Hand-over note after the visit to the surveillance unit

They want a foldable quadcopter camera drone for looking ahead of a patrol, by day and by night. One person carries it and opens it by hand. We expect 100 a year.

**Stowing and launch.** Folded, with its propellers on, it goes into a case bay of 360 x 330 x 190 mm. Open, with the propellers turning, it must fit a launch hatch 650 mm square. Folding and changing the battery must need no tools.

**Flight.** Take-off mass is 2 kg. They ask for 20 minutes in the air at 11.1 V and an average of 320 W, because the charging plan in their vehicles is built on those figures. It flies in wind up to 40 km/h and in moderate rain.

**Strength.** Arms get snatched and knocked. Each must take 39 N upward at its motor without damage. I would expect the same force on a foot in a bad landing.

**Camera.** We supply the visible and thermal camera block: 58 g, 9 V, 4 W, with two daylight lenses below the thermal one. It must turn at least 150 degrees to each side, and look from 15 degrees above the horizon to straight down. The picture has to be steady in hover. They land on gravel, so nothing on the camera may come within 15 mm of flat ground at any camera angle.

**Link.** Video and control go over an encrypted 2.4 GHz link, to 5 km in open country. The aircraft also needs satellite positioning and a compass.

How it is built, from what and by whom is open.

## Design

**What the bay and the hatch decide**

I start with the propellers, because they set power and size together. At 2 kg each rotor lifts 4.9 N. A 254 mm disc has 0.0507 m², so the ideal power is 4.9 N x 6.3 m/s = 31 W. Assuming 40 % from battery to air, four rotors take 308 W, and about 15 W of electronics brings that to 323 W. A 229 mm propeller would need a ninth more rotor power, some 34 W. A 305 mm one would leave 5 mm between discs on the same motor centres, or ask for longer, softer arms. I take 254 mm on centres 310 x 320 mm, which sweeps 564 x 574 mm.

Fixed arms fail the case: even without propellers the motor seats span 345 x 355 mm. Arms that fold down would hang their motors below the feet. So each arm turns 84° about an upright pin at a corner of a long, narrow body, the front pair toward the tail and the rear pair toward the nose. Folded, the motor axes on one side stand 58 mm apart. With the blades parked aslant the whole is about 318 x 295 x 170 mm.

Twenty minutes at 320 W is 107 Wh. A three-cell pack of 10.5 Ah holds 117 Wh. An ordinary one weighs 680 g and would bring the aircraft to 2.2 kg, which takes 370 W to hover and empties the pack in 19 minutes. So I pay more for one of 530 g, or 220 Wh/kg, which must still give 90 A lastingly and, with the electronics, 115 A in bursts. It lies flat under the chassis floor.

The motors are size 2212, 1,100 rpm per volt, driving directly. Full thrust is about 13 N at 0.24 N m, so hover needs 0.24 x 4.9 / 13 = 0.09 N m against a rated 0.13. Each draws 28 A at full throttle from a 40 A controller. All four take about 112 A, more than the 90 A battery plug carries continuously, so full throttle is for seconds only. The autopilot enforces that: it reads the current at the power board and is set to cut the total to 90 A after 3 seconds, which leaves about 45 N of thrust.

**Arms against the rotors' note**

Hover is at roughly 95 turns a second and full throttle at 150. At 100 a year I want the body and arms powder printed in PA12, without tooling. But PA12 has a modulus of only 1.7 GPa. Even a solid bar of the arm's middle section, 16.5 x 15.6 mm, gives 0.038 mm/N over 100 mm. With 90 g at its end it rings at about 86 Hz, just under hover.

So the nylon is only the arm's skin. The hinge knuckle, milled in 7075, runs on inside it as a spar to 96.5 mm from the hinge, 3.5 mm short of the motor. The spar is 11.5 mm wide and 9.6 mm deep at its root, and deepens to 13 mm. The root section has 690 mm⁴ around its 5 mm cable bore, so a spar of that section gives 0.0069 mm/N, or 200 Hz with the 90 g level with it. Motor and propeller stand above the arm, which I estimate lowers this to about 145 Hz: well clear of hover, but not of full throttle. At 39 N the root carries 39 x 100.5 x 5.2 / 690 = 30 MPa. Stiffness decides the size, not strength. The spar is bedded in epoxy from below and held by an M2 screw.

**Fold, lock and leads in one corner**

The hinge sees 39 N x 114 mm = 4.4 N m. The knuckle's two lugs are 8.1 mm apart at their centres, so each acetal bush takes about 550 N, or 39 MPa on 5 x 2.8 mm, and only briefly. The 5 mm stainless pin passes this to the printed cheeks at about 225 N each, 11 MPa on the thinner one. The pin itself bends with 225 N x 7.4 mm = 1.7 N m, or 142 MPa. The cheeks are reamed in line after printing. A wave washer takes up end play.

A plain latch pin in a hole would leave play, and at 114 mm play shakes the motor. I use a sprung pin with a cone of 8° a side. It stands 1.5° beside its notch, so it wedges the arm against a printed stop, both open and folded. The spring gives 1.7 N/mm and is compressed 3.4 mm, so it presses with 5.7 N. Lifting the pin 3.3 mm to free the arm takes 11 N on a button in a finger well. A rotor's 0.24 N m puts 21 N on the cone at 11.5 mm. The flank meets it about 45° off the tangent, so this lifts the pin with about 4 N, less than the spring holds. A harder sideways blow relies on friction in the cone.

The three motor leads run inside the arm, through the bore, round an acetal roller on the hinge and into a service loop. Folding takes 9 mm of lead from that loop. Each lead set ends in a plug that passes a window in the fork.

**A steady camera, low but off the gravel**

The turret hangs under the nose on direct-drive gimbal motors: pan ±170°, tilt 20° up to 90° down. If the 95 g head is 2 mm out of balance, tilt needs 0.002 N m, against a rated 0.02. Pan has a rated 0.03 N m for a similar need. The tilt axis lies 56 mm above the ground. The daylight barrels sweep a radius of 37.7 mm, which leaves 18 mm, and that sets the height of the legs. The front legs stand under the front motors and the rear feet screw onto the rear hinge pins.

Bolted hard to the chassis, the turret would take all of the rotors' shake. Four gel dampers of 3 N/mm under some 190 g give 40 Hz, so about a fifth of the 95 Hz shake passes. The turret comes in from below through four notches in the floor, then turns 45° onto its dampers.

**Rain outside, heat inside**

Controllers and radio give off about 22 W, and vents above them would let rain in. They sit on an aluminium plate that roofs a duct. A 40 mm blower draws air through slots at the tail, drives it along 22 folded fins beneath the plate and out at both sides. The fins have 0.024 m². At an assumed 35 W/m²K the plate runs 26 K over the air. A printed canopy closes on a foam gasket, and the chassis floor and belly have drains.

The radio has four antennas, so that one is clear of the body at most headings: one upright in each front leg, and one in a fairing on each left arm. The fairing antennas lie only 4.5 mm from the aluminium spar, so all four are strips made for use beside metal. Satellite receiver and compass stand on a mast under the canopy's hump.

**How the pieces are made and go together**

Chassis, belly, arms, legs and camera housings are powder printed. Legs and rear feet lie down in the printer, so that the layers run along them. Pins, bushes and sleeves are turned, and flat plates laser cut. None of these needs a mould. Aluminium sleeves carry the motor screws' clamping force past the nylon.

Belly and finished arms go on the chassis first, then the cooling plate with its electronics, the blower, the power board, the turret and the canopy. Propellers and battery come last. The pack slides out toward the tail in a tray with finger hooks, behind a hatch with one captive thumb screw, and an XT90 plug disconnects it.

**Where it stands against the note**

- Case bay: met, 318 x 295 x 170 mm with the blades parked. Hatch: met, 564 x 574 mm.
- No tools for folding or battery: met.
- 2 kg: missed. My tally is 2.00 kg for the pieces and about 50 g for the leads, to be weighed; the aluminium spars are part of the price. The last 50 g have still to be found: in a pack of 480 g, or 244 Wh/kg, if one can be had that still gives 115 A in bursts, or in thinner printed walls, once the first aircraft's vibration is known.
- 320 W at 11.1 V: the voltage is met, the power missed. At 2.05 kg the same sum gives 335 W, and 370 W if only 36 % reaches the air. At 2 kg it returns to 323 W, still 3 W over, and only with the 40 %; 320 W needs about 40.4 %. Measure that first, and if it falls short, choose more efficient motors and propellers of the same size and speed. At 279 mm, hover would drop to 95 x (254/279)² = 79 turns a second, in among the chassis modes estimated below.
- 20 minutes: missed. 117 Wh lasts about 19 to 21 minutes to an empty pack, so twenty minutes leave a reserve of 4 % at best. At 323 W it would last 21.7 minutes, again to an empty pack, so twenty minutes would leave a reserve of only 8 %. The unit must be asked what reserve it needs; a larger one takes more watt-hours at the same weight, or less hover power.
- 39 N at a motor: met by calculation in spar (30 of some 500 MPa), bushes (39 of 65), pin (142 of 200) and cheeks (11 of 45); the nylon motor seat and the glue are to be tested. On a foot: the front leg stays near 8 MPa even 30° off upright, but a slanting blow also twists its arm and pushes at the lock. That and the rear foot's threaded insert are to be tested. The same slant bends the rear foot to about 26 MPa at that insert. On a front leg it can lift the lock pin with some 38 N against the spring's 5.7 N, so the cone's friction must be worked out first; if it is too low, the cone must be slimmer.
- Wind of 40 km/h: about 2.4 N of drag, a lean of 7°, with 45 N of lasting thrust against a weight of 20 N; to be tested in flight.
- Moderate rain: to be tested.
- Camera angles: met, 170° each way, 20° up and 90° down. Ground clearance: met, 18 mm at the worst tilt.
- Steady picture: to be tested. The arms are stiff, but they swing on a PA12 chassis and its hinges. I estimate those modes at 50 to 90 Hz, close under hover, with chassis and canopy modes at hover and above. Propellers must be balanced and the first aircraft measured; where a mode meets hover, the chassis needs stiffening. The turret has no roll axis either, so the aircraft's roll reaches the picture. A third axis, or levelling in the video board, isn't in the model yet.
- Satellite positioning and compass: both fitted, in one receiver. The compass's error beside the motor currents isn't shown: measure it at full throttle, and reroute the leads if it is too large. Encryption: met, AES-256. 5 km: to be tested, the fairing antennas above all.

**Too heavy for its twenty minutes**

The model that follows still carries the last 50 g. They and the measured hover power hold up release to the unit, whose charging plan rests on them. The first flight waits until the current limit has been tried on the bench, because an overheated battery plug can start a fire.

design.py (build123d, millimetres) builds the pieces and their assembly, and ends with product, the parts list, where each made piece names the folder of its shop programs. Its other words: bodies: what moves as one, the first standing still; joins: how the copies of a body hold; joints: a tree, each at 0 in the pose drawn; after: joints that move first; holds_by: the pair that keeps a setting, or hand, or load; stops: copies that meet at the end of a range; springs: their two ends; cables: drawn only; order: each copy with the way it comes from, and how far; show: about six seconds of the product at work; in_place: wound, tied or threaded where it sits; yearly: how many are made in a year; spec: the ratings, loads, sizes and flows of such a product; turn: leaves its place by turning; drives: what moves each axis; balances: it walks, flies, swims or balances. Part 1 of 4:

FILE: design.py
"""A 2 kg folding quadcopter with a pan and tilt camera. The nose points to -y; left and right are as seen facing the nose."""

import functools
import math

from build123d import *


ADD, CUT, KEEP = Mode.ADD, Mode.SUBTRACT, Mode.INTERSECT
LOW = (Align.CENTER, Align.CENTER, Align.MIN)
SIDES = (-1, 1)
CORNERS = [(-1, -1), (1, -1), (-1, 1), (1, 1)]  # front left, front right, rear left, rear right

# Rotors and arms. The pieces of the airframe take their heights from the ground.
MOTOR_X, MOTOR_Y = 155, 160
ARM_LENGTH, SWEEP = 114, 11
FOLD = 84  # a folded arm lies along the fuselage
HINGE_X = MOTOR_X - ARM_LENGTH * math.cos(math.radians(SWEEP))
HINGE_Y = MOTOR_Y - ARM_LENGTH * math.sin(math.radians(SWEEP))
BLADE_ANGLES = (129, 54, 50, 130)
ARM_Z, ARM_R, ARM_WALL, ARM_EDGE = 95, 8.25, 2, 2.5
ARM_ROOT_TOP, ARM_PEAK, PEAK_AT = 105.5, 116.5, 98
NECK_HALF, NECK_END, NECK_FLARE = 6.25, 12, 17
SEAT_R, SEAT_TOP, SEAT_EDGE, FLARE_R = 17.5, 111.5, 1.5, 12
MOTOR_Z, SEAT_PLATE, SEAM_Z = 110.5, 4, 100.5
LID_FROM, LID_SCREW_AT, LID_SCREW_Y, LID_SCREW_Z, LID_FLOOR, BOWL_R = 85, 88.5, 5.75, 110.3, 3, 13.8
CHANNEL_FROM, CHANNEL_W, THROAT_W, CHANNEL_WALL = 48, 7, 5, 2.5
LEG_TOP, LEG_TIP, LEG_WALL = (15, 12), (10.5, 10), 2
LID_BOSS_Z, LID_BOSS_D = 103.5, 10
SLEEVE_D, SLEEVE_BORE, SLEEVE_FLANGE_D, SLEEVE_FLANGE = 4.5, 3.2, 6.6, 1.2
SLEEVE_SHORT = 0.25  # each screw draws its sleeve's flange so far into the nylon before the sleeve meets the motor
MOTOR_SLEEVE_L, LEG_SLEEVE_L = SEAT_PLATE - SLEEVE_SHORT, MOTOR_Z - SEAM_Z - SLEEVE_SHORT
FAIRING_FROM, FAIRING_TO, FAIRING_Y = 15, 92, 12.5
TONGUE_AT, TONGUE_SCREW_Z, BLOCK_Y = 81.5, 109.4, 16
TONGUE_Z, SIDE_SCREW_AT, SIDE_SCREW_Y, TANG_SCREW_Y = (103.4, 107.6), 26, 10.6, 6.8
ANTENNA_AT, ANTENNA, ANTENNA_Z, LEG_ANTENNA_Z = 68, (36, 0.8, 5), 97.5, 22
COAX_AT, COAX_Z, COAX_HOLE, COAX_PLUG_D = 58, 101.8, 4.2, 3.5  # each hole passes an MMCX plug

# Hinges
KNUCKLE_R, KNUCKLE_TOP, KNUCKLE_SLOT, SLOT_END, SHOULDER, KNUCKLE_FILLET = 9, 106, (97.8, 103), 10.5, 13.5, 3.3
TANG_W, TANG_COVER, TANG_CHAMFER, TANG_ROOT, TANG_TOP, TANG_END, TANG_LEAD, TANG_PLAY, GLUE_GAP = 11.5, 1.6, 2.5, 4.8, 108, 96.5, 0.5, 0.3, 0.1
TANG_TAPER, TANG_BLEND, TIP_W, TIP_TOP = (72, 78), 6, 6, 106  # the tang's tip passes between the lid's screws
TROUGH_AT, TROUGH_W, TROUGH_Z, TROUGH_DRAIN, TANG_COAX_HOLE = (37, 68), (5.2, 7.6), 97.5, 2.5, 4.5
GROMMET_Y, GROMMET_BORE, GROMMET_L, GROMMET_FLANGE = 3.25, 3.6, 2, (6, 0.6)
LEAD_Z, LINER, ROLLER = sum(KNUCKLE_SLOT) / 2, (5, 4.4), (8.6, 6.2, 4.9)
PIN_Z, PIN_D, PIN_PLAY, PIN_SHORT, PIN_HEAD_D, PIN_HEAD_H, PIN_FLATS, PIN_THREAD = 90, 5, 0.08, 0.3, 9, 2.5, 8, 6
STUD_D, STUD_L = 4, 6.5
BUSH_D, BUSH_FIT, BUSH_L, BUSH_FLANGE_D, BUSH_FLANGE = 6, 0.06, 5.2, 10.5, 1
LOCK_AT, LOCK_ASIDE, NOTCH_PLAY = 11.5, 1.5, 0.22  # the lock stands 1.5 degrees beside its notch, so that its cone wedges the arm against the stop
LOCK_Z, LOCK_D, LOCK_H, LOCK_POCKET, CONE_H, CONE_ANGLE, WAIST_D = 103.3, 10, 9.1, 6.5, 5, 8, 4.3
BUTTON_D, BUTTON_Z, BUTTON_H, GUIDE_Z, WELL_D = 8, 88.5, 8, (92.5, 97.5), 14
SPRING_D, SPRING_WIRE, SPRING_COILS, SPRING_FREE, SPRING_BORE = 7, 0.7, 5, 13.5, 7.5
KEEPER_R, KEEPER_LOCK_R, KEEPER_T, FENCE_R = 4, 6, 1.52, 7.6
FOOT_TOP_D, FOOT_D, FOOT_TIP_D, FOOT_FLATS = 9, 7.2, 5.6, 8

# Chassis
HALF_W, NOSE_Y, NOSE_CORNER, TAIL_Y, WALL = 47, -153.5, (44, -149.6), 149.5, 2.2
EAR_Z, EAR_TIP_R, EAR_R, FLOOR_Z, FLOOR_TOP, SHELF_Z = 87.7, 6, 10, 90.5, 92.5, 94
NOSE_SEAM_H = 1.6
BRIDGES, GUSSET, GUSSET_Z = ((-151.2, -145.6, 104.5), (142, 148.5, 111)), (19, 9), 108.5  # front, back and underside of each
CHEEK_Z, RIM_FROM, RIM_Z, TOWER_Z, BOSS_Z, BAY_HALF = 107.8, 112, 114, 116, 100, 24
ROOM_SIDE = [(HALF_W - WALL, 68), (30.4, 124), (30.4, 128), (BAY_HALF, 128)]  # follows the folded arm
CANOPY_SCREWS = [(-30, -101), (30, -101), (-10.5, 139), (10.5, 139)]
BELLY_SCREWS = [(s * 41, y) for y in (-62, 2, 64) for s in SIDES]
STOP_POST = [(0, 0), (11, 0), (11, 7.9), (6, 11.2), (0, 11.2)]  # along and across the open arm
WINDOW_Y = (142, 147.5)  # the motor leads' way through each fork, which passes their plug
CLIPS = [(28, -90.5, 108, 35), (17, 107, 97, 90)]  # place and heading of the front and the rear clip for the motor leads
THUMB_SCREW_Y, SWITCH_Z, SWITCH_D, SWITCH_L = 137, 103, 7, 17
LEAD_HOLE = (-36.5, -114, COAX_Z)

# Canopy: y, crown, half width of the hump, height of its foot, height of the side ledge's bead
CANOPY_ROWS = [
    (-160, 118.5, 58, 117, 0), (-138, 130, 56, 121.5, 0), (-116, 146, 54, 124, 0), (-94, 157, 54, 125, 0),
    (-72, 160, 53, 125, 0.5), (-50, 159, 52, 125, 1), (-28, 157, 50, 125, 1.5), (-6, 154, 48, 124.5, 2),
    (16, 151, 46, 124, 2.5), (38, 147.5, 44, 124, 3), (60, 144, 42, 123.5, 3), (82, 140.5, 39, 123.5, 3),
    (104, 137, 35, 123, 3), (126, 134.5, 31, 122.5, 3), (148, 130.5, 30, 121.5, 3), (170, 124, 30, 120, 3)]
CANOPY_HALF, CANOPY_NOSE, CANOPY_CORNER, CANOPY_END, CANOPY_WALL = 53.5, -156.5, 12, 167, 1.8
BEAD_X, BEAD_HALF, FULLNESS = 43, 7, 1.1
SKIRT_Z, SKIRT_ARCH, SHOULDER_Z, SHOULDER_LEAN = 107, 112, 117.5, 30
TAIL_NOTCH = [(0, 154), (10, 154), (17, 153.5), (22.5, 151), (29, 150.2), (34, 151.2), (38.5, 155.3), (43, 158.2), (47, 158), (51, 161.5), (56, 160.5)]
GASKET_T, LEDGE_Z, GASKET_IN = 3, 116.1, (2.3, 5.3)

# Belly and battery
BELLY_HALF, BELLY_Z, BELLY_FRONT, BELLY_REAR, BELLY_CORNER, BELLY_EDGE, BELLY_TAPER, BELLY_WALL = 46.5, 56, -84, 126, 14, 9, 8, 2
HATCH_Y, HATCH_TAB, THUMB_THREAD = 110, 8, 4.5
TETHER_X, TETHER_EYES = 39.8, ((100, 86), (114.5, 80))  # in the belly and in the hatch
PACK, PACK_Y, PACK_Z = (70, 164, 24.5), 20, 60.8
TRAY_T, TRAY_WALL, TRAY_END, TRAY_SIDE, PAD_T, PAD_SQUEEZE, STRAP_W = 1.5, 2.4, 4, 12, 3, 0.9, 16
HOOK_X, HOOK_Y, HOOK_Z, HOOK_T = (25, 33), 120.2, (69, 84), 2.5
DETENT_H, DETENT_ANGLES, DETENT_TONGUE, TRAY_FOOT = 0.8, (40, 20), (24, 20), 4
PLUG_Y, PLUG, PLUG_PITCH, PLUG_PIN, PLUG_Z, PLUG_DEPTH = 116, (21, 10), 10.9, 4.5, 75, 11.5  # AMASS XT90
PACK_LEAD_X, PACK_LEAD_Z, PACK_LEAD_D = 31, 64, 4

# Avionics
PLATE_T, PLATE_FROM, PLATE_TO, PLATE_HALF = 1.52, -86, 56, 40.7
PLATE_TOP = BOSS_Z + PLATE_T
PLATE_SCREWS = [(s * x, y) for x, y in ((32, -80), (27, 61)) for s in SIDES]
FIN_T, FIN_PITCH, FIN_H, FIN_COUNT, FIN_FROM, FIN_L = 0.2, 2.5, 7, 22, -33, 78
DUCT_WALL, OUTLET_Y = 1.2, (-56.2, -35)
BLOWER, BLOWER_H, BLOWER_Y, BLOWER_PITCH, BLOWER_LUG, BLOWER_MOUTH = 40, 10, 76.3, 35, 3, 28  # size 4010
ESC, ESC_X, ESC_Y, ESC_GAP = (16, 36, 7), 32, 2, 10
MR30, MR30_L, MR30_DEPTH = (12, 5.2), 8, 6.5  # AMASS MR30
XT60, XT60_PITCH, XT60_BODY, XT60_DEPTH, XT60_L = (15.5, 8.3), 7.2, (2.15, 7.65), 7.7, 20  # AMASS XT60 and XT60PW
PILOT, PILOT_Y, GEL, GEL_T = (44, 84, 14), 2, 12, 3
CLAMP_REACH, CLAMP_ARM, ACCESS_D = 21, (6, 3.6), 7
RADIO, RADIO_Y, RADIO_SCREWS = (52, 34, 13), -64, (40, 22)
MAST_X, MAST_TOP, GROUND_D, GROUND_T, GNSS_D, GNSS_H, GNSS_SCREW_Y = 31.5, 138, 44, 0.46, 36, 11, 12
BOARD, BOARD_WINGS, BOARD_CORNER, BOARD_Y, BOARD_Z, BOARD_T = (56, 70), (84, 20), 2, 89, 111, 1.6
BOARD_SCREWS = [(s * 24.3, BOARD_Y + y) for y in (-10, 30) for s in SIDES]
OUTLETS = [(s * 33, BOARD_Y - 19) for s in SIDES]  # each feeds the two speed controllers of its side
BOARD_PLUGS = {"autopilot": (0, BOARD_Y - 30.5), "radio": (-5.2, BOARD_Y - 22.5), "gimbal": (5.2, BOARD_Y - 22.5)}

# Motor 2212 and propeller
MOTOR_D, BASE_H, BELL_FROM, CAP_FROM, MOTOR_H = 28, 5.5, 6, 21.5, 26.5
STATOR_D, STATOR_FROM, STATOR_H, SHAFT_D = 22, 7.5, 12, 4
MOTOR_HOLES = (16, 19)
ADAPTER_D, ADAPTER_H, ADAPTER_PCD, ADAPTER_SEAT, ADAPTER_SCREW_HOLE, SLOT_W, PILOT_DEPTH = 17, 7, 12, 3, 2.2, 4.763, 3.5
PROP_BORE, PROP_SPIGOT, PROP_STUD, PROP_THREAD = 6, 5.96, 16.3, 6
SERRATION, SERRATION_FROM, SERRATION_PITCH = (0.794, 0.3), 5.5, 14
HUB_H, PROP_R = 9.3, 127
NUT_D, NUT_H, NUT_THREAD, NUT_DRILL, NUT_CROSS, NUT_SPOT = 13, 16.7, 7.8, 9.5, (2, 12.9), (3.175, 2.7)
# Blade: radius, leading edge, trailing edge, height of each, thickness
BLADE_ROWS = [(5, 6, -6, 7, 2.2, 4), (15, 8.5, -8.3, 9.5, 2, 3.6), (30, 12, -10, 13.8, 2, 3), (45, 14.2, -10.5, 15.6, 2, 2.5), (60, 15.3, -10, 14.4, 2.3, 2.2),
              (75, 15.7, -8, 12, 2.8, 1.9), (90, 15.3, -5.7, 9.4, 3.3, 1.6), (105, 14, -3.5, 7.6, 3.5, 1.3), (115, 11.7, -2.4, 6.5, 3.5, 1.1),
              (122, 7.8, -1.8, 5.4, 3.5, 0.9), (125.5, 4, -1.4, 4.5, 3.5, 0.7), (PROP_R, 0.8, -1.1, 3.9, 3.5, 0.5)]

# Camera turret; its pieces take the crossing of pan and tilt axes as their origin
CAMERA_Y, CAMERA_Z, TURRET_R, HEAD_HALF, CHEEK_X, HEAD_WALL = -119, 56, 25.5, 14.7, 15.3, 1.6
CROWN_FROM, CROWN_TOP, CROWN_ARCH, BROW, FACE_Y, SPLIT_Y = 21, 33, 26.3, (2.7, 1.8), -22, 14
BEZEL_D, LENS_D, BARREL_D, BARREL_X, BARREL_Z, FACE_SCREW_Z = 24, 14, 14.2, 7.3, -24.2, -17.3
TRIM_SCREWS = {"crown": [(29, s * 10.2) for s in SIDES], "cheek": [(17.5, 19.5)]}  # small heads on the front of the fork
TRIM_SEAT_Y = {"crown": -20, "cheek": -14}
PAN_D, PAN_H, PAN_BORE, PAN_PCD, PAN_SCREW_Z = 28, 14, 7, 19, 30
TILT_D, TILT_H, TILT_X, TILT_STATOR_PCD, TILT_ROTOR_PCD, TILT_WALL, TILT_PLAY, TILT_PILOT = 22, 8.5, 12.9, 12, 14, 1.4, 0.04, 2.4
TRUNNION_D, TRUNNION_BORE, TRUNNION_SEAT_D, TRUNNION_SEAT, BEARING_D, BEARING_W = 8, 6.4, 9, 3.5, 12, 3.5  # bearing MR128
CHEEK_SCREW_Y, CHEEK_SCREW_Z, CHEEK_SCREW_X = 11, 29, 18.5
DUCT_Z, DUCT_HALF = 29.5, 3.3  # ducts and bores pass the 6 x 2.8 plugs of the turret's leads
DOWEL_D, DOWEL_L, DOWEL_TIGHT, DOWEL_FREE, DOWEL_Y, DOWEL_DEPTH = 2, 12, 1.95, 2.03, 6.5, 4
CORE_HALF, CORE_FROM, CORE_TO, HEAT_PAD_HALF, CORE_PLUG_Y = 9.3, -10, 15, 6.5, 7
COVER_R, COVER_T, COVER_NOTCH_R, COVER_BOSS_D, COVER_GASKET_T, COVER_SCREW_Z = 19.4, 2, 1.7, 4.4, 1.5, 12.5
RIB_R, RIB_PITCH, RIB_GAP, RIB_COUNT, RIB_SPOT_D = 17.5, 3.4, 2.381, 9, 4.763
TILT_STOP_AT, PAN_STOP_AT, PAN_STOP_D, PAN_PEG_Z = 14, 16.5, 2.5, 28
DAMPER_Z, DAMPER_AT, DAMPER_D, DAMPER_H, DRIVER_PITCH = 97, 24, 8, 6, 25
MOUNT_R, LOBE_R, MOUNT_PLAY = 19.5, 4.3, 0.7
MOUNT_Z = DAMPER_Z + DAMPER_H
INSERT_D, INSERT_HOLE, CLINCH_HOLE, BOSS_D, M3_CLEAR, M2_CLEAR, PILOT_2, PLUG_H = 4, 5.5, 4.2, 8, 3.4, 2.4, 1.6, 3
CENTRE = [(0, 0)]


def polar(r, angle, at=(0, 0)):
    return (at[0] + r * math.cos(math.radians(angle)), at[1] + r * math.sin(math.radians(angle)))


def circle_of(pcd, count, start=0, at=(0, 0)):
    return [polar(pcd / 2, start + 360 * k / count, at) for k in range(count)]


def grid_of(w, h, at=(0, 0)):
    return [(at[0] + sx * w / 2, at[1] + sy * h / 2) for sx, sy in CORNERS]


def both_sides(half):
    """A closed outline from its right half."""
    return [*half, *[(-x, y) for x, y in half[::-1] if x]]


def rounds(spots, d, start, end, mode=ADD, plane=Plane.XY):
    """Bosses or holes square to a plane, between two levels."""
    with Locations(*[plane.location * Pos(u, v, min(start, end)) for u, v in spots]):
        Cylinder(d / 2, abs(end - start), align=LOW, mode=mode)


def lead_ins(spots, d, mouth, way, plane=Plane.XY, size=0.4):
    """Chamfers at the mouths of holes that go on in that way."""
    wide, narrow = d / 2 + size, d / 2 - size
    with Locations(*[plane.location * Pos(u, v, mouth + way * size) for u, v in spots]):
        Cone(*(wide, narrow)[::way], 2 * size, mode=CUT)


def block(x0, x1, y0, y1, z0, z1, mode=ADD):
    with Locations(((x0 + x1) / 2, (y0 + y1) / 2, (z0 + z1) / 2)):
        Box(abs(x1 - x0), abs(y1 - y0), abs(z1 - z0), mode=mode)


def outline(points, radius=0, plane=Plane.XY):
    with BuildSketch(plane) as sketch:
        with BuildLine():
            Polyline(*points, close=True)
        make_face()
        if radius:
            fillet(sketch.vertices(), radius)
    return sketch.sketch


def raised(sketch, z0, z1, mode=ADD):
    extrude(Pos(0, 0, z0) * sketch, z1 - z0, dir=(0, 0, 1), mode=mode)


def turned(profile, mode=ADD):
    """A profile of radii and heights, revolved about z."""
    revolve(outline(profile, plane=Plane.XZ), Axis.Z, mode=mode)


def ring(outer, inner, height):
    with BuildPart() as part:
        rounds(CENTRE, outer, 0, height)
        rounds(CENTRE, inner, 0, height, CUT)
    return part.part


def hexagon(flats):
    with BuildSketch() as sketch:
        RegularPolygon(flats / 2, 6, major_radius=False, rotation=30)
    return sketch.sketch


ALONG_X = Plane.YZ  # spots are (y, z), levels are x
ALONG_Y = Plane((0, 0, 0), x_dir=(0, 0, 1), z_dir=(0, 1, 0))  # spots are (z, x), levels are y
HINGES = [(sx * HINGE_X, sy * HINGE_Y) for sx, sy in CORNERS]
LOCKS = [(sx * x, sy * y) for sx, sy in CORNERS for x, y in [polar(-LOCK_AT, SWEEP + LOCK_ASIDE, (HINGE_X, HINGE_Y))]]
DAMPERS = circle_of(2 * DAMPER_AT, 4, 45, (0, CAMERA_Y))
BLOWER_SCREWS = [(s * BLOWER_PITCH / 2, BLOWER_Y - s * BLOWER_PITCH / 2) for s in SIDES]
MAST_FEET = [(s * MAST_X, RADIO_Y) for s in SIDES]
RADIO_HOLES = grid_of(*RADIO_SCREWS, at=(0, RADIO_Y))
SHUT = SWEEP - FOLD


def by_hinge(along, across, angle=SWEEP):
    """A place in the plan beside the rear right arm, when this points at the angle."""
    return polar(across, angle + 90, polar(along, angle, (HINGE_X, HINGE_Y)))


# ---------------------------------------------------------------- fuselage

def canopy_plan(inset, end, z=0):
    """The canopy's outline: a bowed nose, round corners and straight sides."""
    half, corner, bow = CANOPY_HALF - inset, CANOPY_CORNER - inset, 230 - inset
    centre_y = CANOPY_NOSE + inset + bow
    lean = math.asin((half - corner) / (bow - corner))
    corner_y = centre_y - (bow - corner) * math.cos(lean)
    joint = (bow * math.sin(lean), centre_y - bow * math.cos(lean))
    with BuildSketch(Plane.XY.offset(z)) as plan:
        with BuildLine():
            ThreePointArc((-joint[0], joint[1]), (0, CANOPY_NOSE + inset), joint)
            RadiusArc(joint, (half, corner_y), -corner)
            Polyline((half, corner_y), (half, end), (-half, end), (-half, corner_y))
            RadiusArc((-half, corner_y), (-joint[0], joint[1]), -corner)
        make_face()
    return plan.sketch


@functools.cache
def canopy_top(wall):
    """All that lies under the hump and its ledges."""
    def swell(u):
        return math.cos(math.pi / 2 * min(abs(u), 1) ** FULLNESS) ** 2

    def height(row, x):
        y, crown, half, foot, bead = row
        return foot + (crown - foot) * swell(x / half) + bead * swell((abs(x) - BEAD_X) / BEAD_HALF) - 4 * max(abs(x) / BEAD_X - 1, 0) ** 2 * 9

    stations, sections = [3.5 * k for k in range(-16, 17)], []
    for k, row in enumerate(CANOPY_ROWS):
        fore, aft = CANOPY_ROWS[max(k - 1, 0)], CANOPY_ROWS[min(k + 1, len(CANOPY_ROWS) - 1)]
        points = [(x, height(row, x) - wall * math.hypot(1, height(row, x + 0.5) - height(row, x - 0.5), (height(aft, x) - height(fore, x)) / (aft[0] - fore[0]))) for x in stations]
        with BuildSketch(Plane.XZ.offset(-row[0])) as section:
            with BuildLine():
                Spline(*points)
                Polyline(points[-1], (stations[-1], FLOOR_Z), (stations[0], FLOOR_Z), points[0])
            make_face()
        sections.append(section.sketch)
    with BuildPart() as top:
        loft(sections)
    return top.part


def canopy_body(wall, end):
    """The skirt and its leaning shoulder, under the top."""
    with BuildPart() as body:
        raised(canopy_plan(wall, end), SKIRT_Z - wall, SHOULDER_Z - wall / 4)
        lean = math.tan(math.radians(SHOULDER_LEAN))
        loft([canopy_plan(wall, end, SHOULDER_Z - wall / 4), canopy_plan(wall + 9, end, SHOULDER_Z - wall / 4 + 9 / lean)], ruled=True)
        raised(canopy_plan(wall + 9, end), SHOULDER_Z - wall / 4 + 9 / lean, 170)
        add(canopy_top(wall), mode=KEEP)
    return body.part


@functools.cache
def make_canopy():
    with BuildPart() as bosses:  # screw bosses, tail bulkhead and the ledge that lies on the gasket
        rounds(CANOPY_SCREWS, BOSS_D, RIM_Z, 160)
        block(-CANOPY_HALF + 1, CANOPY_HALF - 1, TAIL_Y - 2.8, TAIL_Y - 1, LEDGE_Z + 0.5, 160)
        add(canopy_top(CANOPY_WALL / 2), mode=KEEP)
        add(canopy_body(CANOPY_WALL / 2, CANOPY_END + 1), mode=KEEP)
    with BuildPart() as ledge:
        raised(canopy_plan(1, TAIL_Y), LEDGE_Z, LEDGE_Z + 1.6)
        raised(canopy_plan(GASKET_IN[1], TAIL_Y - 4), LEDGE_Z, LEDGE_Z + 1.6, CUT)
    with BuildPart() as canopy:
        add(canopy_body(0, CANOPY_END))
        add(canopy_body(CANOPY_WALL, CANOPY_END + 2), mode=CUT)
        add(bosses.part)
        add(ledge.part)
        with BuildSketch(Plane.XY.offset(FLOOR_Z)):  # the notched tail
            with BuildLine():
                edge = [(-x, y) for x, y in TAIL_NOTCH[:0:-1]] + TAIL_NOTCH
                Spline(*edge)
                Polyline(edge[-1], (edge[-1][0], 180), (edge[0][0], 180), edge[0])
            make_face()
        extrude(amount=60, dir=(0, 0, 1), mode=CUT)
        # the skirt arches over the folded arms and the nose band
        extrude(outline([(-130, SKIRT_Z - 1), (-104, SKIRT_ARCH), (104, SKIRT_ARCH), (130, SKIRT_Z - 1)], plane=Plane.YZ), 60, both=True, mode=CUT)
        block(-HALF_W - 1.2, HALF_W + 1.2, -170, -HINGE_Y, FLOOR_Z, RIM_Z + 0.3, CUT)
        rounds(CANOPY_SCREWS, INSERT_D, RIM_Z, RIM_Z + INSERT_HOLE, CUT)
    return canopy.part


def chassis_plan(inset=0):
    """The faceted nose, straight sides and square tail."""
    x, y = NOSE_CORNER
    return outline(both_sides([(2, NOSE_Y + inset), (x, y + inset), (HALF_W - inset, y + 3 + inset), (HALF_W - inset, TAIL_Y - 3 - inset), (x, TAIL_Y - inset)]))


def hinge_pocket(sx, sy):
    """The room that an arm sweeps, from its open stop to its folded stop."""
    half = [by_hinge(0, 0), by_hinge(0, NECK_HALF), by_hinge(NECK_END, NECK_HALF), by_hinge(20, 12), (70, HINGE_Y), (70, 60), by_hinge(80, -FAIRING_Y - 0.7, SHUT),
            by_hinge(NECK_FLARE - 1, -FAIRING_Y - 0.7, SHUT), by_hinge(NECK_END - 1, -NECK_HALF, SHUT), by_hinge(0, -NECK_HALF, SHUT)]
    return outline([(sx * x, sy * y) for x, y in half])


def keeper_plan(grow=0):
    """A small round at the hinge pin and a large one over the lock, with tangent sides."""
    small, large, lean = KEEPER_R + grow, KEEPER_LOCK_R + grow, math.degrees(math.acos((KEEPER_LOCK_R - KEEPER_R) / LOCK_AT))
    with BuildSketch() as plan:
        with BuildLine():
            near, far = [[polar(r, s * lean, (x, 0)) for s in SIDES] for r, x in ((small, 0), (large, -LOCK_AT))]
            ThreePointArc(near[0], (small, 0), near[1])
            Line(near[1], far[1])
            ThreePointArc(far[1], (-LOCK_AT - large, 0), far[0])
            Line(far[0], near[0])
        make_face()
    return plan.sketch


ARM_PLACES = [Pos(x, y) * Rot(0, 0, 90 - sx * (90 - sy * SWEEP)) for (x, y), (sx, sy) in zip(HINGES, CORNERS)]
KEEPER_PLACES = [place * Rot(0, 0, sx * sy * LOCK_ASIDE) for place, (sx, sy) in zip(ARM_PLACES, CORNERS)]
FIN_HALF = (FIN_COUNT - 1) * FIN_PITCH / 2


def duct_plan(wall=0):
    """The cooling air's way: from the blower's mouth along the fins, then out to both sides."""
    front, back, half = OUTLET_Y[0] - wall, OUTLET_Y[1] + wall, FIN_HALF + 0.5 + wall
    side = HALF_W - WALL + wall
    return outline(both_sides([(side, front), (side, back), (half, back), (half, FIN_FROM + FIN_L + 2 + wall / 2), (BLOWER_MOUTH / 2 + 0.5 + 2 * wall, PLATE_TO)]))


def mount_plan(start, grow=0):
    """The camera plate's outline: a disc with four lobes."""
    with BuildSketch() as plan:
        Circle(MOUNT_R + grow)
        with PolarLocations(DAMPER_AT / 2, 4, start):
            SlotCenterToCenter(DAMPER_AT, 2 * (LOBE_R + grow))
    return plan.sketch


def lead_clip(z):
    """A post with an open eye, into which three motor leads snap."""
    with BuildPart() as clip:
        block(-2, 2, -3.4, 3.4, FLOOR_TOP, z + 3)
        rounds([(0, z)], 4, -2, 2, CUT, ALONG_X)
        block(-2, 2, -1.2, 1.2, z, z + 3, CUT)
    return clip.part


@functools.cache
def make_chassis():
    room = outline(both_sides([(2, NOSE_Y + 2.6), (BAY_HALF, -149.4), *[(x, -y) for x, y in ROOM_SIDE[::-1]], *ROOM_SIDE, (BAY_HALF, TAIL_Y - WALL)]))
    with BuildPart() as chassis:
        raised(chassis_plan(), FLOOR_Z, RIM_Z)
        # ears under the four hinges, and stop posts
        for (sx, sy), place in zip(CORNERS, ARM_PLACES):
            post = [by_hinge(*corner) for corner in STOP_POST]
            raised(outline([(sx * x, sy * y) for x, y in post]), SHELF_Z - 1, SKIRT_Z - 0.5)
            with Locations(place * Pos(0, 0, EAR_Z)):
                Cone(EAR_TIP_R, EAR_R, SHELF_Z - 1 - EAR_Z, align=LOW)
        rounds(HINGES, 2 * EAR_R, SHELF_Z - 1, SHELF_Z)
        for sx, sy in CORNERS:
            raised(hinge_pocket(sx, sy), SHELF_Z, CHEEK_Z, CUT)
            wedge = [by_hinge(*corner, SHUT) for corner in ((NECK_END, 12), (80, 12), (80, -FAIRING_Y - 0.7), (NECK_FLARE - 1, -FAIRING_Y - 0.7), (NECK_END, -ARM_R))]
            raised(outline([(sx * x, sy * y) for x, y in wedge]), CHEEK_Z, RIM_FROM, CUT)
        rounds(HINGES, 2 * KNUCKLE_R + 1.2, SHELF_Z, CHEEK_Z, CUT)
        rounds(HINGES, 15, CHEEK_Z, RIM_FROM)  # upper cheeks
        raised(canopy_plan(GASKET_IN[0], TAIL_Y), RIM_FROM, RIM_Z)  # the rim that pilots the canopy
        raised(room, FLOOR_TOP, RIM_Z, CUT)
        for y0, y1, z in BRIDGES:  # they tie each pair of hinges together
            block(-BAY_HALF - 1, BAY_HALF + 1, y0, y1, z, RIM_Z)
        for s in SIDES:
            x, y = BAY_HALF + 1, BRIDGES[0][1] - 1
            raised(outline([(s * x, y), (s * x, y + GUSSET[1]), (s * (x - GUSSET[0]), y)]), GUSSET_Z, RIM_Z)
        with BuildPart(mode=CUT):  # the seam under the nose band
            block(-NOSE_CORNER[0] - 2, NOSE_CORNER[0] + 2, NOSE_Y - 1, NOSE_CORNER[1] + 1.6, SHELF_Z, SHELF_Z + NOSE_SEAM_H)
            raised(chassis_plan(0.6), SHELF_Z, SHELF_Z + NOSE_SEAM_H, CUT)
        # cooling air comes in under the canopy's tail, and leaves the duct under its sides
        with BuildSketch(Plane.XZ.offset(-TAIL_Y)):
            with Locations(*[(s * x, SWITCH_Z) for s in SIDES for x in (12, 17, 22)]):
                SlotOverall(13, 2.5, rotation=90)
        extrude(amount=WALL, mode=CUT)
        raised(duct_plan(DUCT_WALL), FLOOR_TOP, BOSS_Z)
        raised(duct_plan(), FLOOR_TOP, BOSS_Z, CUT)
        with BuildSketch(Plane.YZ):
            with Locations((sum(OUTLET_Y) / 2, FLOOR_TOP)), GridLocations(7.2, 0, 3, 1):
                Rectangle(5.8, FIN_H - 0.5, align=(Align.CENTER, Align.MIN))
        extrude(amount=HALF_W, both=True, mode=CUT)
        rounds([(SWITCH_Z, 0)], SWITCH_D + 0.3, TAIL_Y - WALL, TAIL_Y, CUT, ALONG_Y)  # arming button
        # ribs on the floor that let water run past their ends, and room to turn the camera plate
        for y, half in ((-88, 34), (126, 14)):
            block(-half, half, y - 1, y + 1, FLOOR_TOP, FLOOR_TOP + 2)
        rounds([(0, CAMERA_Y)], 2 * (DAMPER_AT + LOBE_R + MOUNT_PLAY), MOUNT_Z - 1, MOUNT_Z + PLATE_T + 1.5, CUT)
        # bosses, clips, and the coaming that keeps water off the battery socket
        rounds(PLATE_SCREWS, BOSS_D, FLOOR_TOP, BOSS_Z)
        rounds(DAMPERS, BOSS_D, FLOOR_TOP, DAMPER_Z)
        rounds(BOARD_SCREWS, BOSS_D - 0.6, FLOOR_TOP, BOARD_Z)
        rounds(BLOWER_SCREWS, 4.6, FLOOR_TOP, FLOOR_TOP + BLOWER_H - BLOWER_LUG)
        rounds([(0, THUMB_SCREW_Y)], BOSS_D, FLOOR_TOP, FLOOR_Z + INSERT_HOLE + 1)
        rounds(CANOPY_SCREWS, 10, FLOOR_TOP, RIM_Z)
        for x, y, z, heading in CLIPS:
            with Locations(*[Pos(s * x, y) * Rot(0, 0, s * heading) for s in SIDES]):
                add(lead_clip(z))
        for grow, z, mode in ((1.7, FLOOR_TOP, ADD), (0.5, FLOOR_Z, CUT)):
            block(-PLUG[0] / 2 - grow, PLUG[0] / 2 + grow, PLUG_Y - PLUG[1] / 2 - grow, PLUG_Y + PLUG[1] / 2 + grow, z, BOSS_Z, mode)
        rounds(PLATE_SCREWS, INSERT_D, BOSS_Z - INSERT_HOLE, BOSS_Z, CUT)
        rounds(DAMPERS, INSERT_D, DAMPER_Z - INSERT_HOLE + 0.3, DAMPER_Z, CUT)
        rounds(BOARD_SCREWS, INSERT_D, BOARD_Z - INSERT_HOLE, BOARD_Z, CUT)
        rounds(BLOWER_SCREWS, PILOT_2, FLOOR_TOP + 1, BOSS_Z, CUT)
        rounds([(0, THUMB_SCREW_Y)], INSERT_D, FLOOR_Z, FLOOR_Z + INSERT_HOLE, CUT)
        rounds(CANOPY_SCREWS, 7, FLOOR_Z, RIM_Z - 4, CUT)
        rounds(CANOPY_SCREWS, M3_CLEAR + 0.5, FLOOR_Z, RIM_Z, CUT)
        rounds(BELLY_SCREWS, M3_CLEAR, FLOOR_Z, RIM_Z, CUT)
        rounds([(s * 19, 131) for s in SIDES], 3, FLOOR_Z, FLOOR_TOP, CUT)  # drains behind the belly
        # the whole turret comes in from below, with its plate's lobes in four notches, and turns onto its dampers
        with BuildSketch(Plane.XY.offset(FLOOR_Z)):
            with Locations((0, CAMERA_Y)):
                add(mount_plan(0, MOUNT_PLAY))
        extrude(amount=MOUNT_Z - FLOOR_Z, mode=CUT)
        # towers for the locks, with fences that keep the keepers from turning
        rounds(LOCKS, 2 * FENCE_R, RIM_Z - 1, TOWER_Z + KEEPER_T)
        for place in KEEPER_PLACES:
            raised(place * keeper_plan(0.8), RIM_Z, TOWER_Z)
            raised(place * keeper_plan(0.3), TOWER_Z, TOWER_Z + KEEPER_T, CUT)
        # each lock's bores, and the finger well round its button
        rounds(LOCKS, BUTTON_D + 4, SHELF_Z, GUIDE_Z[1])
        rounds(HINGES, 2 * NECK_HALF + 0.6, SHELF_Z, GUIDE_Z[1], CUT)
        rounds(LOCKS, LOCK_D + 0.6, GUIDE_Z[1], CHEEK_Z, CUT)
        rounds(LOCKS, LOCK_D, CHEEK_Z, TOWER_Z, CUT)
        lead_ins(LOCKS, LOCK_D, TOWER_Z, -1, size=0.3)
        rounds(LOCKS, WELL_D, EAR_Z, FLOOR_Z, CUT)
        with Locations(*[(x, y, FLOOR_Z) for x, y in LOCKS]):
            Cone(WELL_D / 2, BUTTON_D / 2 + 0.8, GUIDE_Z[0] - FLOOR_Z, align=LOW, mode=CUT)
        rounds(HINGES, 2 * EAR_TIP_R - 0.2, EAR_Z, SHELF_Z)
        rounds(LOCKS, BUTTON_D, *GUIDE_Z, CUT)
        # pin bores, pockets that keep the pins from turning, and the windows for the leads
        rounds(HINGES, PIN_D, EAR_Z, TOWER_Z, CUT)
        lead_ins(HINGES, PIN_D, PIN_Z, 1)
        lead_ins(HINGES, PIN_D, CHEEK_Z, 1)
        for (sx, sy), hinge in zip(CORNERS, HINGES):
            raised(Pos(hinge) * hexagon(PIN_FLATS + 0.2), EAR_Z, PIN_Z, CUT)
            window = [(BAY_HALF - 0.5, WINDOW_Y[0] - 2), (BAY_HALF + 2.5, WINDOW_Y[0]), (HINGE_X, WINDOW_Y[0]), (HINGE_X, WINDOW_Y[1]), (BAY_HALF - 0.5, WINDOW_Y[1])]
            raised(outline([(sx * x, sy * y) for x, y in window]), SHELF_Z, CHEEK_Z, CUT)
        with Locations(Pos(LEAD_HOLE) * Rot(0, 0, 30) * Rot(0, 90, 0)):  # the front antenna's lead
            Cylinder(COAX_HOLE / 2, 12, mode=CUT)
    return chassis.part


@functools.cache
def make_gasket():
    with BuildPart() as gasket:
        raised(canopy_plan(GASKET_IN[0], TAIL_Y), 0, GASKET_T)
        raised(canopy_plan(GASKET_IN[1], TAIL_Y - 3), 0, GASKET_T, CUT)
    return gasket.part


@functools.cache
def belly_body(wall):
    with BuildPart() as body:
        with BuildSketch(Plane.XY.offset(FLOOR_Z)):
            with Locations((0, (BELLY_FRONT + BELLY_REAR) / 2)):
                RectangleRounded(2 * (BELLY_HALF - wall), BELLY_REAR - BELLY_FRONT - 2 * wall, BELLY_CORNER + 1 - wall)
        extrude(amount=BELLY_Z + wall - FLOOR_Z, taper=BELLY_TAPER)
        fillet(body.edges().group_by(Axis.Z)[0], BELLY_EDGE - wall)
    return body.part


TRAY_HALF, TRAY_Z = PACK[0] / 2 + 0.3 + TRAY_WALL, PACK_Z - TRAY_T
PACK_REAR = PACK_Y + PACK[1] / 2
PAD_Y = PACK_Y - PACK[1] / 2 - PAD_T + PAD_SQUEEZE
TRAY_NOSE, TRAY_TOP, BELLY_FLOOR = PAD_Y - TRAY_T, PACK_Z + TRAY_SIDE, BELLY_Z + BELLY_WALL


def tether_eye(y, z):
    with BuildPart() as eye:
        block(TETHER_X - 2.2, BELLY_HALF, y - 1, y + 1, z - 2.2, z + 2.2)
        rounds([(z, TETHER_X)], 2, y - 1, y + 1, CUT, ALONG_Y)
        add(belly_body(1), mode=KEEP)
    return eye.part


@functools.cache
def make_belly():
    rail_z, guide_x, mouth, flare = TRAY_TOP + 0.3, TRAY_HALF + 0.3, HATCH_Y - 5, 3
    with BuildPart() as inside:  # screw bosses, the tray's rails and guides, which flare at the mouth, and its front stop
        rounds(BELLY_SCREWS, BOSS_D, FLOOR_Z - 9, FLOOR_Z)
        rail = [(PAD_Y, rail_z), (mouth - 10, rail_z), (mouth, rail_z + flare)]
        for s in SIDES:
            extrude(outline([*rail, *[(y, z + 1.7) for y, z in rail[::-1]]], plane=Plane.YZ.offset(s * (TRAY_HALF - 1.2))), 10, dir=(s, 0, 0))
            guide = [(guide_x, PAD_Y), (guide_x, mouth - 10), (guide_x + flare, mouth), (BELLY_HALF, mouth), (BELLY_HALF, PAD_Y)]
            raised(outline([(s * x, y) for x, y in guide]), rail_z - 2.5, rail_z)
            for y in (-50, -10, 46, 90):
                block(s * (guide_x + 1), s * BELLY_HALF, y - 1, y + 1, BELLY_Z, rail_z)
        block(-BELLY_HALF, BELLY_HALF, TRAY_NOSE - 2, TRAY_NOSE, BELLY_Z, TRAY_TOP)
        for s in SIDES:  # scuppers to the front drains
            block(s * 15, s * 36, TRAY_NOSE - 2, TRAY_NOSE, BELLY_Z, BELLY_FLOOR + 3, CUT)
        add(belly_body(1), mode=KEEP)
    with BuildPart() as belly:
        add(belly_body(0))
        add(belly_body(BELLY_WALL), mode=CUT)
        add(inside.part)
        add(tether_eye(*TETHER_EYES[0]))
        block(-60, 60, HATCH_Y, 140, 40, 100, CUT)
        rounds(BELLY_SCREWS, INSERT_D, FLOOR_Z - INSERT_HOLE - 1, FLOOR_Z, CUT)
        rounds([(s * 20, y) for s in SIDES for y in (-70.5, 92)], 3, BELLY_Z, BELLY_FLOOR, CUT)  # drains
        # a sprung tongue in the floor, whose ridge holds the tray's front foot with about 10 N
        (width, length), ridge = DETENT_TONGUE, TRAY_NOSE + TRAY_FOOT + 0.1
        hold, lead = [DETENT_H / math.tan(math.radians(angle)) for angle in DETENT_ANGLES]
        block(-width / 2 - 0.8, width / 2 + 0.8, ridge - 1.3, ridge + length - 0.5, BELLY_Z, BELLY_FLOOR, CUT)
        block(-width / 2, width / 2, ridge - 0.5, ridge + length, BELLY_Z, BELLY_FLOOR)
        profile = [(ridge, BELLY_FLOOR), (ridge + hold, BELLY_FLOOR + DETENT_H), (ridge + hold + 0.8, BELLY_FLOOR + DETENT_H), (ridge + hold + 0.8 + lead, BELLY_FLOOR)]
        extrude(outline(profile, plane=Plane.YZ), width / 2 - 2, both=True)
    return belly.part


@functools.cache
def make_hatch():
    with BuildPart() as lip:
        add(belly_body(BELLY_WALL + 0.3))
        add(belly_body(BELLY_WALL + 1.8), mode=CUT)
        block(-60, 60, PACK_REAR + TRAY_END + 0.2, HATCH_Y + 1, 40, FLOOR_Z - 0.5, KEEP)
    with BuildPart() as root:
        add(belly_body(1))
        add(belly_body(BELLY_WALL + 1.8), mode=CUT)
        block(-60, 60, HATCH_Y + 0.3, HATCH_Y + 3, 40, FLOOR_Z - 0.5, KEEP)
    with BuildPart() as hatch:
        add(belly_body(0))
        add(belly_body(BELLY_WALL), mode=CUT)
        block(-60, 60, -100, HATCH_Y + 0.3, 40, 100, CUT)
        add(root.part)
        add(lip.part)
        add(tether_eye(*TETHER_EYES[1]))
        # the thumb screw is turned once through an insert in the tab, and then stays captive in it
        block(-3, 3, BELLY_REAR - 1.5, THUMB_SCREW_Y, FLOOR_Z - HATCH_TAB, FLOOR_Z)
        rounds([(0, THUMB_SCREW_Y)], 9, FLOOR_Z - HATCH_TAB, FLOOR_Z)
        rounds([(0, THUMB_SCREW_Y)], M3_CLEAR, FLOOR_Z - HATCH_TAB, FLOOR_Z, CUT)
        rounds([(0, THUMB_SCREW_Y)], INSERT_D, FLOOR_Z - HATCH_TAB, FLOOR_Z - THUMB_THREAD + 0.5, CUT)
    return hatch.part


@functools.cache
def make_battery_tray():
    rear, nose = PACK_REAR + TRAY_END, 2
    with BuildPart() as tray:
        raised(outline(both_sides([(TRAY_HALF - nose, TRAY_NOSE), (TRAY_HALF, TRAY_NOSE + nose), (TRAY_HALF, rear)])), TRAY_Z, TRAY_TOP)
        for s in SIDES:
            extrude(outline([(s * (TRAY_HALF - 1), TRAY_Z), (s * TRAY_HALF, TRAY_Z + 1), (s * TRAY_HALF, TRAY_Z)], plane=Plane.XZ), rear, both=True, mode=CUT)
        extrude(outline([(TRAY_NOSE, TRAY_TOP - 1.5), (TRAY_NOSE + 5, TRAY_TOP), (TRAY_NOSE, TRAY_TOP)], plane=Plane.YZ), TRAY_HALF, both=True, mode=CUT)
        block(TRAY_WALL - TRAY_HALF, TRAY_HALF - TRAY_WALL, PAD_Y, PACK_REAR, PACK_Z, FLOOR_Z, CUT)
        with BuildSketch(Plane.XZ.offset(-PACK_REAR)):  # the battery's leads leave through round-ended notches
            with Locations(*[(s * PACK_LEAD_X, PACK_LEAD_Z + TRAY_SIDE / 2) for s in SIDES]):
                SlotCenterToCenter(TRAY_SIDE, PACK_LEAD_D + 2, rotation=90)
        extrude(amount=-TRAY_END, mode=CUT)
        # two runners, ramped at the nose, and the foot that the detent holds
        ramp = [(TRAY_NOSE, TRAY_Z), (TRAY_NOSE + nose, BELLY_FLOOR)]
        extrude(outline([*ramp, (TRAY_NOSE + TRAY_FOOT, BELLY_FLOOR), (TRAY_NOSE + TRAY_FOOT, TRAY_Z)], plane=Plane.YZ), DETENT_TONGUE[0] / 2, both=True)
        block(-31, 31, PACK_REAR - 4, rear, BELLY_FLOOR, TRAY_Z)
        for s in SIDES:
            extrude(outline([*ramp, (rear, BELLY_FLOOR), (rear, TRAY_Z)], plane=Plane.YZ.offset(s * 29)), 2, both=True)
            block(s * PACK[0] / 2, s * (PACK[0] / 2 + 1.1), PACK_Y - STRAP_W / 2 - 1, PACK_Y + STRAP_W / 2 + 1, TRAY_Z, FLOOR_Z, CUT)
            # a finger hook on each side stands out of the belly's mouth
            block(s * (HOOK_X[0] - 3), s * (HOOK_X[0] + HOOK_T), PACK_REAR, rear, TRAY_TOP, HOOK_Z[1])
            block(s * HOOK_X[0], s * (HOOK_X[0] + HOOK_T), rear, HOOK_Y, *HOOK_Z)
            block(s * HOOK_X[0], s * HOOK_X[1], HOOK_Y - HOOK_T, HOOK_Y, *HOOK_Z)
        block(-40, 40, PACK_Y - STRAP_W / 2 - 1, PACK_Y + STRAP_W / 2 + 1, BELLY_Z, TRAY_Z, CUT)
        with BuildSketch(Plane.XY.offset(TRAY_Z)):
            with Locations((0, PACK_Y - 45), (0, PACK_Y + 45)):
                RectangleRounded(42, 52, 8)
        extrude(amount=TRAY_T, mode=CUT)
    return tray.part


@functools.cache
def make_battery_pad():
    with BuildPart() as pad:
        with BuildSketch():
            RectangleRounded(60, 10, 1)
        extrude(amount=PAD_T)
    return pad.part


# ---------------------------------------------------------------- arms

def arm_top(s):
    return ARM_ROOT_TOP + (ARM_PEAK - ARM_ROOT_TOP) * (s - 8) / (PEAK_AT - 8)


def arm_section(s, half, top, round_top, bottom=ARM_Z, round_bottom=ARM_EDGE):
    with BuildSketch(Plane.YZ.offset(s)) as section:
        with Locations((0, (top + bottom) / 2)):
            Rectangle(2 * half, top - bottom)
        fillet(section.vertices().group_by(Axis.Y)[-1], round_top)
        fillet(section.vertices().group_by(Axis.Y)[0], round_bottom)
    return section.sketch


FLARE_FROM = ARM_LENGTH - math.sqrt((SEAT_R + FLARE_R) ** 2 - (ARM_R + FLARE_R) ** 2)
FLARE_TO = FLARE_FROM + (ARM_LENGTH - FLARE_FROM) * FLARE_R / (SEAT_R + FLARE_R)


def arm_beam(start, end, wall=0.0):
    """The round-backed beam, which deepens toward the motor."""
    with BuildPart() as beam:
        loft([arm_section(s, ARM_R - wall, arm_top(s) - wall, ARM_R - 0.5 - wall, ARM_Z + wall, max(ARM_EDGE - wall, 1)) for s in (start, end)], ruled=True)
    return beam.part


@functools.cache
def arm_skin():
    """The beam flares into the round motor seat."""
    sections = []
    for k in range(9):
        u = k / 8
        s, ease = FLARE_FROM + u * (ARM_LENGTH - FLARE_FROM), u * u * (3 - 2 * u)
        half = ARM_R + FLARE_R - math.sqrt(FLARE_R ** 2 - (s - FLARE_FROM) ** 2) if s < FLARE_TO else math.sqrt(SEAT_R ** 2 - (ARM_LENGTH - s) ** 2)
        top = arm_top(s) + (SEAT_TOP - arm_top(s)) * ease ** 2
        sections.append(arm_section(s, half, top, ARM_R - 0.5 + (SEAT_EDGE - ARM_R + 0.5) * ease, ARM_Z, ARM_EDGE + (SEAT_EDGE - ARM_EDGE) * ease))
    with BuildPart() as skin:
        add(arm_beam(SHOULDER, FLARE_FROM))
        loft(sections)
        with BuildSketch(Plane.YZ.offset(ARM_LENGTH)):
            with Locations((0, (SEAT_TOP + ARM_Z) / 2)):
                RectangleRounded(2 * SEAT_R, SEAT_TOP - ARM_Z, SEAT_EDGE)
            split(bisect_by=Plane.YZ, keep=Keep.BOTTOM)
        revolve(axis=Axis((ARM_LENGTH, 0, 0), (0, 0, 1)), revolution_arc=180)
        for s in SIDES:
            raised(outline([(0, s * NECK_HALF), (NECK_END, s * NECK_HALF), (2 * NECK_FLARE - NECK_END, s * (2 * ARM_R - NECK_HALF)), (0, s * 12)]), FLOOR_Z, ARM_PEAK, CUT)
    return skin.part


SEAT = [(ARM_LENGTH, 0)]
SHORT_PAIR = [(ARM_LENGTH + s * MOTOR_HOLES[0] / 2, 0) for s in SIDES]
LONG_PAIR = [(ARM_LENGTH, s * MOTOR_HOLES[1] / 2) for s in SIDES]
LID_SCREWS = [(LID_SCREW_AT, s * LID_SCREW_Y) for s in SIDES]
TONGUE_SCREW = [(TONGUE_AT, LID_SCREW_Y)]
SIDE_SCREW = [(LEAD_Z, SIDE_SCREW_AT)]
SEAT_Z = MOTOR_Z - SEAT_PLATE
TIP_STEP, TIP_Z = LID_FROM - TANG_PLAY, ARM_Z + LID_FLOOR + TANG_PLAY


def tang_back(s):
    return arm_top(s) - TANG_COVER


def tang_section(s, gap=0):
    """The tang's flanks and chamfered back, carried on below the arm."""
    half, top = TANG_W / 2 + gap, tang_back(s) + gap
    return outline(both_sides([(half, ARM_Z - TANG_W), (half, top - TANG_CHAMFER), (half - TANG_CHAMFER, top)]), plane=Plane.YZ.offset(s))


def tang_plan(gap=0):
    half, tip = TANG_W / 2, TIP_W / 2
    side = [(SHOULDER, half), (TANG_TAPER[0], half), (TANG_TAPER[1], tip), (TANG_END, tip)]
    with BuildSketch() as plan:
        add(outline([*[(x, -y) for x, y in side], *side[::-1]]))
        fillet(plan.vertices().group_by(Axis.X)[2], TANG_BLEND)
        if gap:
            offset(amount=gap, kind=Kind.INTERSECTION)
    return plan.sketch

def tang(gap=0, play=0):
    """The arm's spar: flush with its underside, it deepens with its back, and ends just short of the motor"""
    start = SHOULDER + TANG_ROOT - play
    run = Vector(TANG_END - start, 0, tang_back(TANG_END) - tang_back(start))
    with BuildPart() as spar:
        extrude(tang_section(SHOULDER, gap), start - SHOULDER, dir=(1, 0, 0))
        extrude(tang_section(start, gap), run.length + 1, dir=run)
        raised(tang_plan(gap), ARM_Z, TANG_TOP + gap, KEEP)
        block(TROUGH_AT[1] + play, ARM_LENGTH, -ARM_R, ARM_R, TIP_TOP + gap, ARM_PEAK, CUT)
    return spar.part


def trough_plan():
    """It narrows toward the bore, and guides the leads into it."""
    (near, far), (small, large) = TROUGH_AT, [w / 2 for w in TROUGH_W]
    lean = math.degrees(math.acos((small - large) / (far - near)))
    with BuildSketch() as plan:
        with BuildLine():
            first, last = [[polar(r, s * lean, (x, 0)) for s in SIDES] for r, x in ((small, near), (large, far))]
            ThreePointArc(first[1], (near - small, 0), first[0])
            Line(first[0], last[0])
            ThreePointArc(last[0], (far + large, 0), last[1])
            Line(last[1], first[1])
        make_face()
    return plan.sketch


@functools.cache
def plain_arm():
    with BuildPart() as channel:  # the way of the motor leads
        add(arm_beam(CHANNEL_FROM, ARM_LENGTH - 12, CHANNEL_WALL))
        for s in SIDES:
            block(TONGUE_AT - 6, ARM_LENGTH, s * THROAT_W / 2, s * SEAT_R, FLOOR_Z, 120, CUT)
            block(0, ARM_LENGTH, s * CHANNEL_W / 2, s * SEAT_R, FLOOR_Z, 120, CUT)
    with BuildPart() as arm:
        add(arm_skin())
        add(channel.part, mode=CUT)
        # the socket, open below with a lead-in, in which the knuckle's tang is bedded in toughened epoxy and held by a screw
        add(tang(GLUE_GAP, TANG_PLAY), mode=CUT)
        extrude(Pos(0, 0, ARM_Z) * tang_plan(GLUE_GAP + TANG_LEAD), TANG_LEAD, taper=45, mode=CUT)
        rounds(SIDE_SCREW, 2.2, 0, ARM_R, CUT, ALONG_Y)
        # the motor's pocket, and the room beneath it
        rounds(SEAT, MOTOR_D + 1.6, MOTOR_Z, 120, CUT)
        rounds(SEAT, 2 * (SEAT_R - ARM_WALL), SEAM_Z, SEAT_Z, CUT)
        rounds(LONG_PAIR, LID_BOSS_D - 1, LID_BOSS_Z, SEAT_Z)
        block(LID_FROM - 0.2, 140, -20, 20, FLOOR_Z, SEAM_Z, CUT)
        rounds(SEAT, 9, SEAM_Z, MOTOR_Z, CUT)
        rounds(SHORT_PAIR + LONG_PAIR, SLEEVE_D + 0.2, SEAM_Z, MOTOR_Z, CUT)
        rounds(LID_SCREWS, 2.2, SEAM_Z, LID_SCREW_Z, CUT)
        rounds(LID_SCREWS, 4.2, LID_SCREW_Z, 120, CUT)
    return arm.part


@functools.cache
def make_right_arm():
    with BuildPart() as arm:
        add(plain_arm())
        rounds(SIDE_SCREW, 4.2, TANG_SCREW_Y, ARM_R, CUT, ALONG_Y)
    return arm.part


@functools.cache
def make_left_arm():
    with BuildPart() as arm:
        add(plain_arm())
        rounds(TONGUE_SCREW, 2.2, TONGUE_Z[0] - 1, 120, CUT)
        rounds(TONGUE_SCREW, 4.2, TONGUE_SCREW_Z, 120, CUT)
        # pocket for the antenna fairing, and a cross hole and an open groove for its lead
        block(TONGUE_AT - 2.8, TONGUE_AT + 2.8, 0, 12, *TONGUE_Z, CUT)
        rounds([(COAX_Z, COAX_AT)], COAX_HOLE, -ARM_R, ARM_R, CUT, ALONG_Y)
        block(SHOULDER, COAX_AT, -ARM_R, 1.4 - ARM_R, COAX_Z - 0.6, COAX_Z + 0.6, CUT)
    return arm.part


def seat_underside():
    """What closes a motor seat from below."""
    floor = ARM_Z + LID_FLOOR
    with BuildPart() as lid:
        add(arm_skin())
        block(LID_FROM, 140, -20, 20, FLOOR_Z, SEAM_Z, KEEP)
        with Locations((ARM_LENGTH, 0, floor)):
            Cone(BOWL_R - 0.3, SEAT_R - ARM_WALL, SEAM_Z - floor, align=LOW, mode=CUT)
        block(LID_FROM, ARM_LENGTH - 12, -CHANNEL_W / 2, CHANNEL_W / 2, floor, SEAM_Z, CUT)
        rounds(LONG_PAIR, LID_BOSS_D, floor, LID_BOSS_Z)
        rounds(LONG_PAIR, SLEEVE_D + 0.2, ARM_Z, LID_BOSS_Z, CUT)
        rounds(LONG_PAIR, SLEEVE_FLANGE_D + 0.3, ARM_Z, SEAM_Z, CUT)
        rounds(LID_SCREWS, PILOT_2, ARM_Z, SEAM_Z, CUT)
        rounds(SEAT, 4, ARM_Z, SEAM_Z, CUT)  # drain
    return lid.part


@functools.cache
def make_seat_lid():
    """Under a rear motor the seat is a shallow bowl."""
    rim = SEAM_Z - 0.5
    flank = outline([(BOWL_R, ARM_Z), (SEAT_R, rim), (SEAT_R + 1, rim), (SEAT_R + 1, ARM_Z)], plane=Plane.YZ.offset(ARM_LENGTH))
    with BuildPart() as lid:
        add(seat_underside())
        revolve(flank, Axis((ARM_LENGTH, 0, 0), (0, 0, -1)), 180, mode=CUT)
        for side in (flank, flank.mirror(Plane.XZ)):
            extrude(side, ARM_LENGTH - LID_FROM, dir=(-1, 0, 0), mode=CUT)
    return lid.part


def leg_section(z, size, wall=0):
    with BuildSketch(Plane.XY.offset(z)) as section:
        with Locations(*SEAT):
            RectangleRounded(size[0] - 2 * wall, size[1] - 2 * wall, 4.2 - wall)
    return section.sketch


@functools.cache
def make_front_leg():
    with BuildPart() as leg:
        loft([leg_section(0, LEG_TIP), leg_section(ARM_Z, LEG_TOP)], ruled=True)
        fillet(leg.edges().group_by(Axis.Z)[0], 2)
        add(seat_underside())
        loft([leg_section(3, LEG_TIP, LEG_WALL), leg_section(ARM_Z + LID_FLOOR, LEG_TOP, LEG_WALL)], ruled=True, mode=CUT)
        # a web whose slot holds an antenna upright, and the drain
        rounds(SEAT, 9, LEG_ANTENNA_Z - 3, LEG_ANTENNA_Z + 8)
        with Locations((ARM_LENGTH, 0, LEG_ANTENNA_Z)):
            Box(ANTENNA[2] + 0.4, ANTENNA[1] + 0.2, ANTENNA[0], align=LOW, mode=CUT)
        rounds(SEAT, 4.2, 0, LEG_ANTENNA_Z + 8, CUT)
    return leg.part


@functools.cache
def make_rear_fairing():
    def section(s):
        with BuildSketch(Plane.YZ.offset(s)) as sketch:
            with Locations((LID_SCREW_Y + 1, ARM_Z)):
                Rectangle(FAIRING_Y - LID_SCREW_Y - 1, arm_top(s) - 1.6 - ARM_Z, align=(Align.MIN, Align.MIN))
            fillet(sketch.vertices().group_by(Axis.X)[-1].sort_by(Axis.Y)[-1], 5)
            fillet(sketch.vertices().group_by(Axis.X)[-1].sort_by(Axis.Y)[0], 2)
        return sketch.sketch

    with BuildPart() as fairing:
        loft([section(FAIRING_FROM), section(FAIRING_TO)], ruled=True)
        raised(outline([(FAIRING_FROM, 0), (FAIRING_TO, 0), (FAIRING_TO, ARM_R + 1.5), (FAIRING_TO - 4, FAIRING_Y + 0.5), (FAIRING_FROM + 3.5, FAIRING_Y + 0.5), (FAIRING_FROM, ARM_R + 1.5)]), FLOOR_Z, 120, KEEP)
        add(arm_beam(10, FAIRING_TO + 1, -0.2), mode=CUT)
        block(0, FAIRING_TO, 0, ARM_R + 0.2, FLOOR_Z, ARM_Z + ARM_EDGE, CUT)
        block(TONGUE_AT - 2.5, FAIRING_TO, 0, ARM_R + 0.2, FLOOR_Z, 120, CUT)
        # the antenna's room, the tongue and the side screw's seat
        block(ANTENNA_AT - ANTENNA[0] / 2 - 0.5, ANTENNA_AT + ANTENNA[0] / 2 + 0.5, 0, FAIRING_Y - 1.4, ANTENNA_Z - 0.3, ANTENNA_Z + ANTENNA[2] + 0.3, CUT)
        block(TONGUE_AT - 2.5, TONGUE_AT + 2.5, LID_SCREW_Y - 2.5, ARM_R + 1, TONGUE_Z[0] + 0.2, TONGUE_Z[1])
        rounds(TONGUE_SCREW, PILOT_2, *TONGUE_Z, CUT)
        rounds(SIDE_SCREW, 5, ARM_R, SIDE_SCREW_Y, ADD, ALONG_Y)
        rounds(SIDE_SCREW, 2.3, 0, FAIRING_Y, CUT, ALONG_Y)
        rounds(SIDE_SCREW, 4.2, SIDE_SCREW_Y, BLOCK_Y, CUT, ALONG_Y)
    return fairing.part


@functools.cache
def make_front_fairing():
    with BuildPart() as fairing:
        add(make_rear_fairing())
        raised(outline([(21, FAIRING_Y - 2), (21, BLOCK_Y), (31, BLOCK_Y), (36, FAIRING_Y - 2)]), ARM_Z + 1, ARM_Z + 8.6)  # the block on its front
        rounds(SIDE_SCREW, 2.3, 0, BLOCK_Y, CUT, ALONG_Y)
        rounds(SIDE_SCREW, 4.2, SIDE_SCREW_Y, BLOCK_Y, CUT, ALONG_Y)
    return fairing.part


@functools.cache
def make_rear_foot():
    top = PIN_Z - PIN_HEAD_H
    with BuildPart() as foot:
        turned([(0, 0), (FOOT_TIP_D / 2, 0), (FOOT_D / 2, 38), (FOOT_TOP_D / 2, top - 12), (FOOT_TOP_D / 2, top), (0, top)])
        fillet(foot.edges().sort_by(Axis.Z)[0], 1)
        rounds(CENTRE, STUD_D + 1, top - STUD_L - 1.5, top, CUT)
        for s in SIDES:  # spanner flats
            block(-FOOT_TOP_D, FOOT_TOP_D, s * FOOT_FLATS / 2, s * FOOT_TOP_D, top - 11.5, top - 6.5, CUT)
    return foot.part
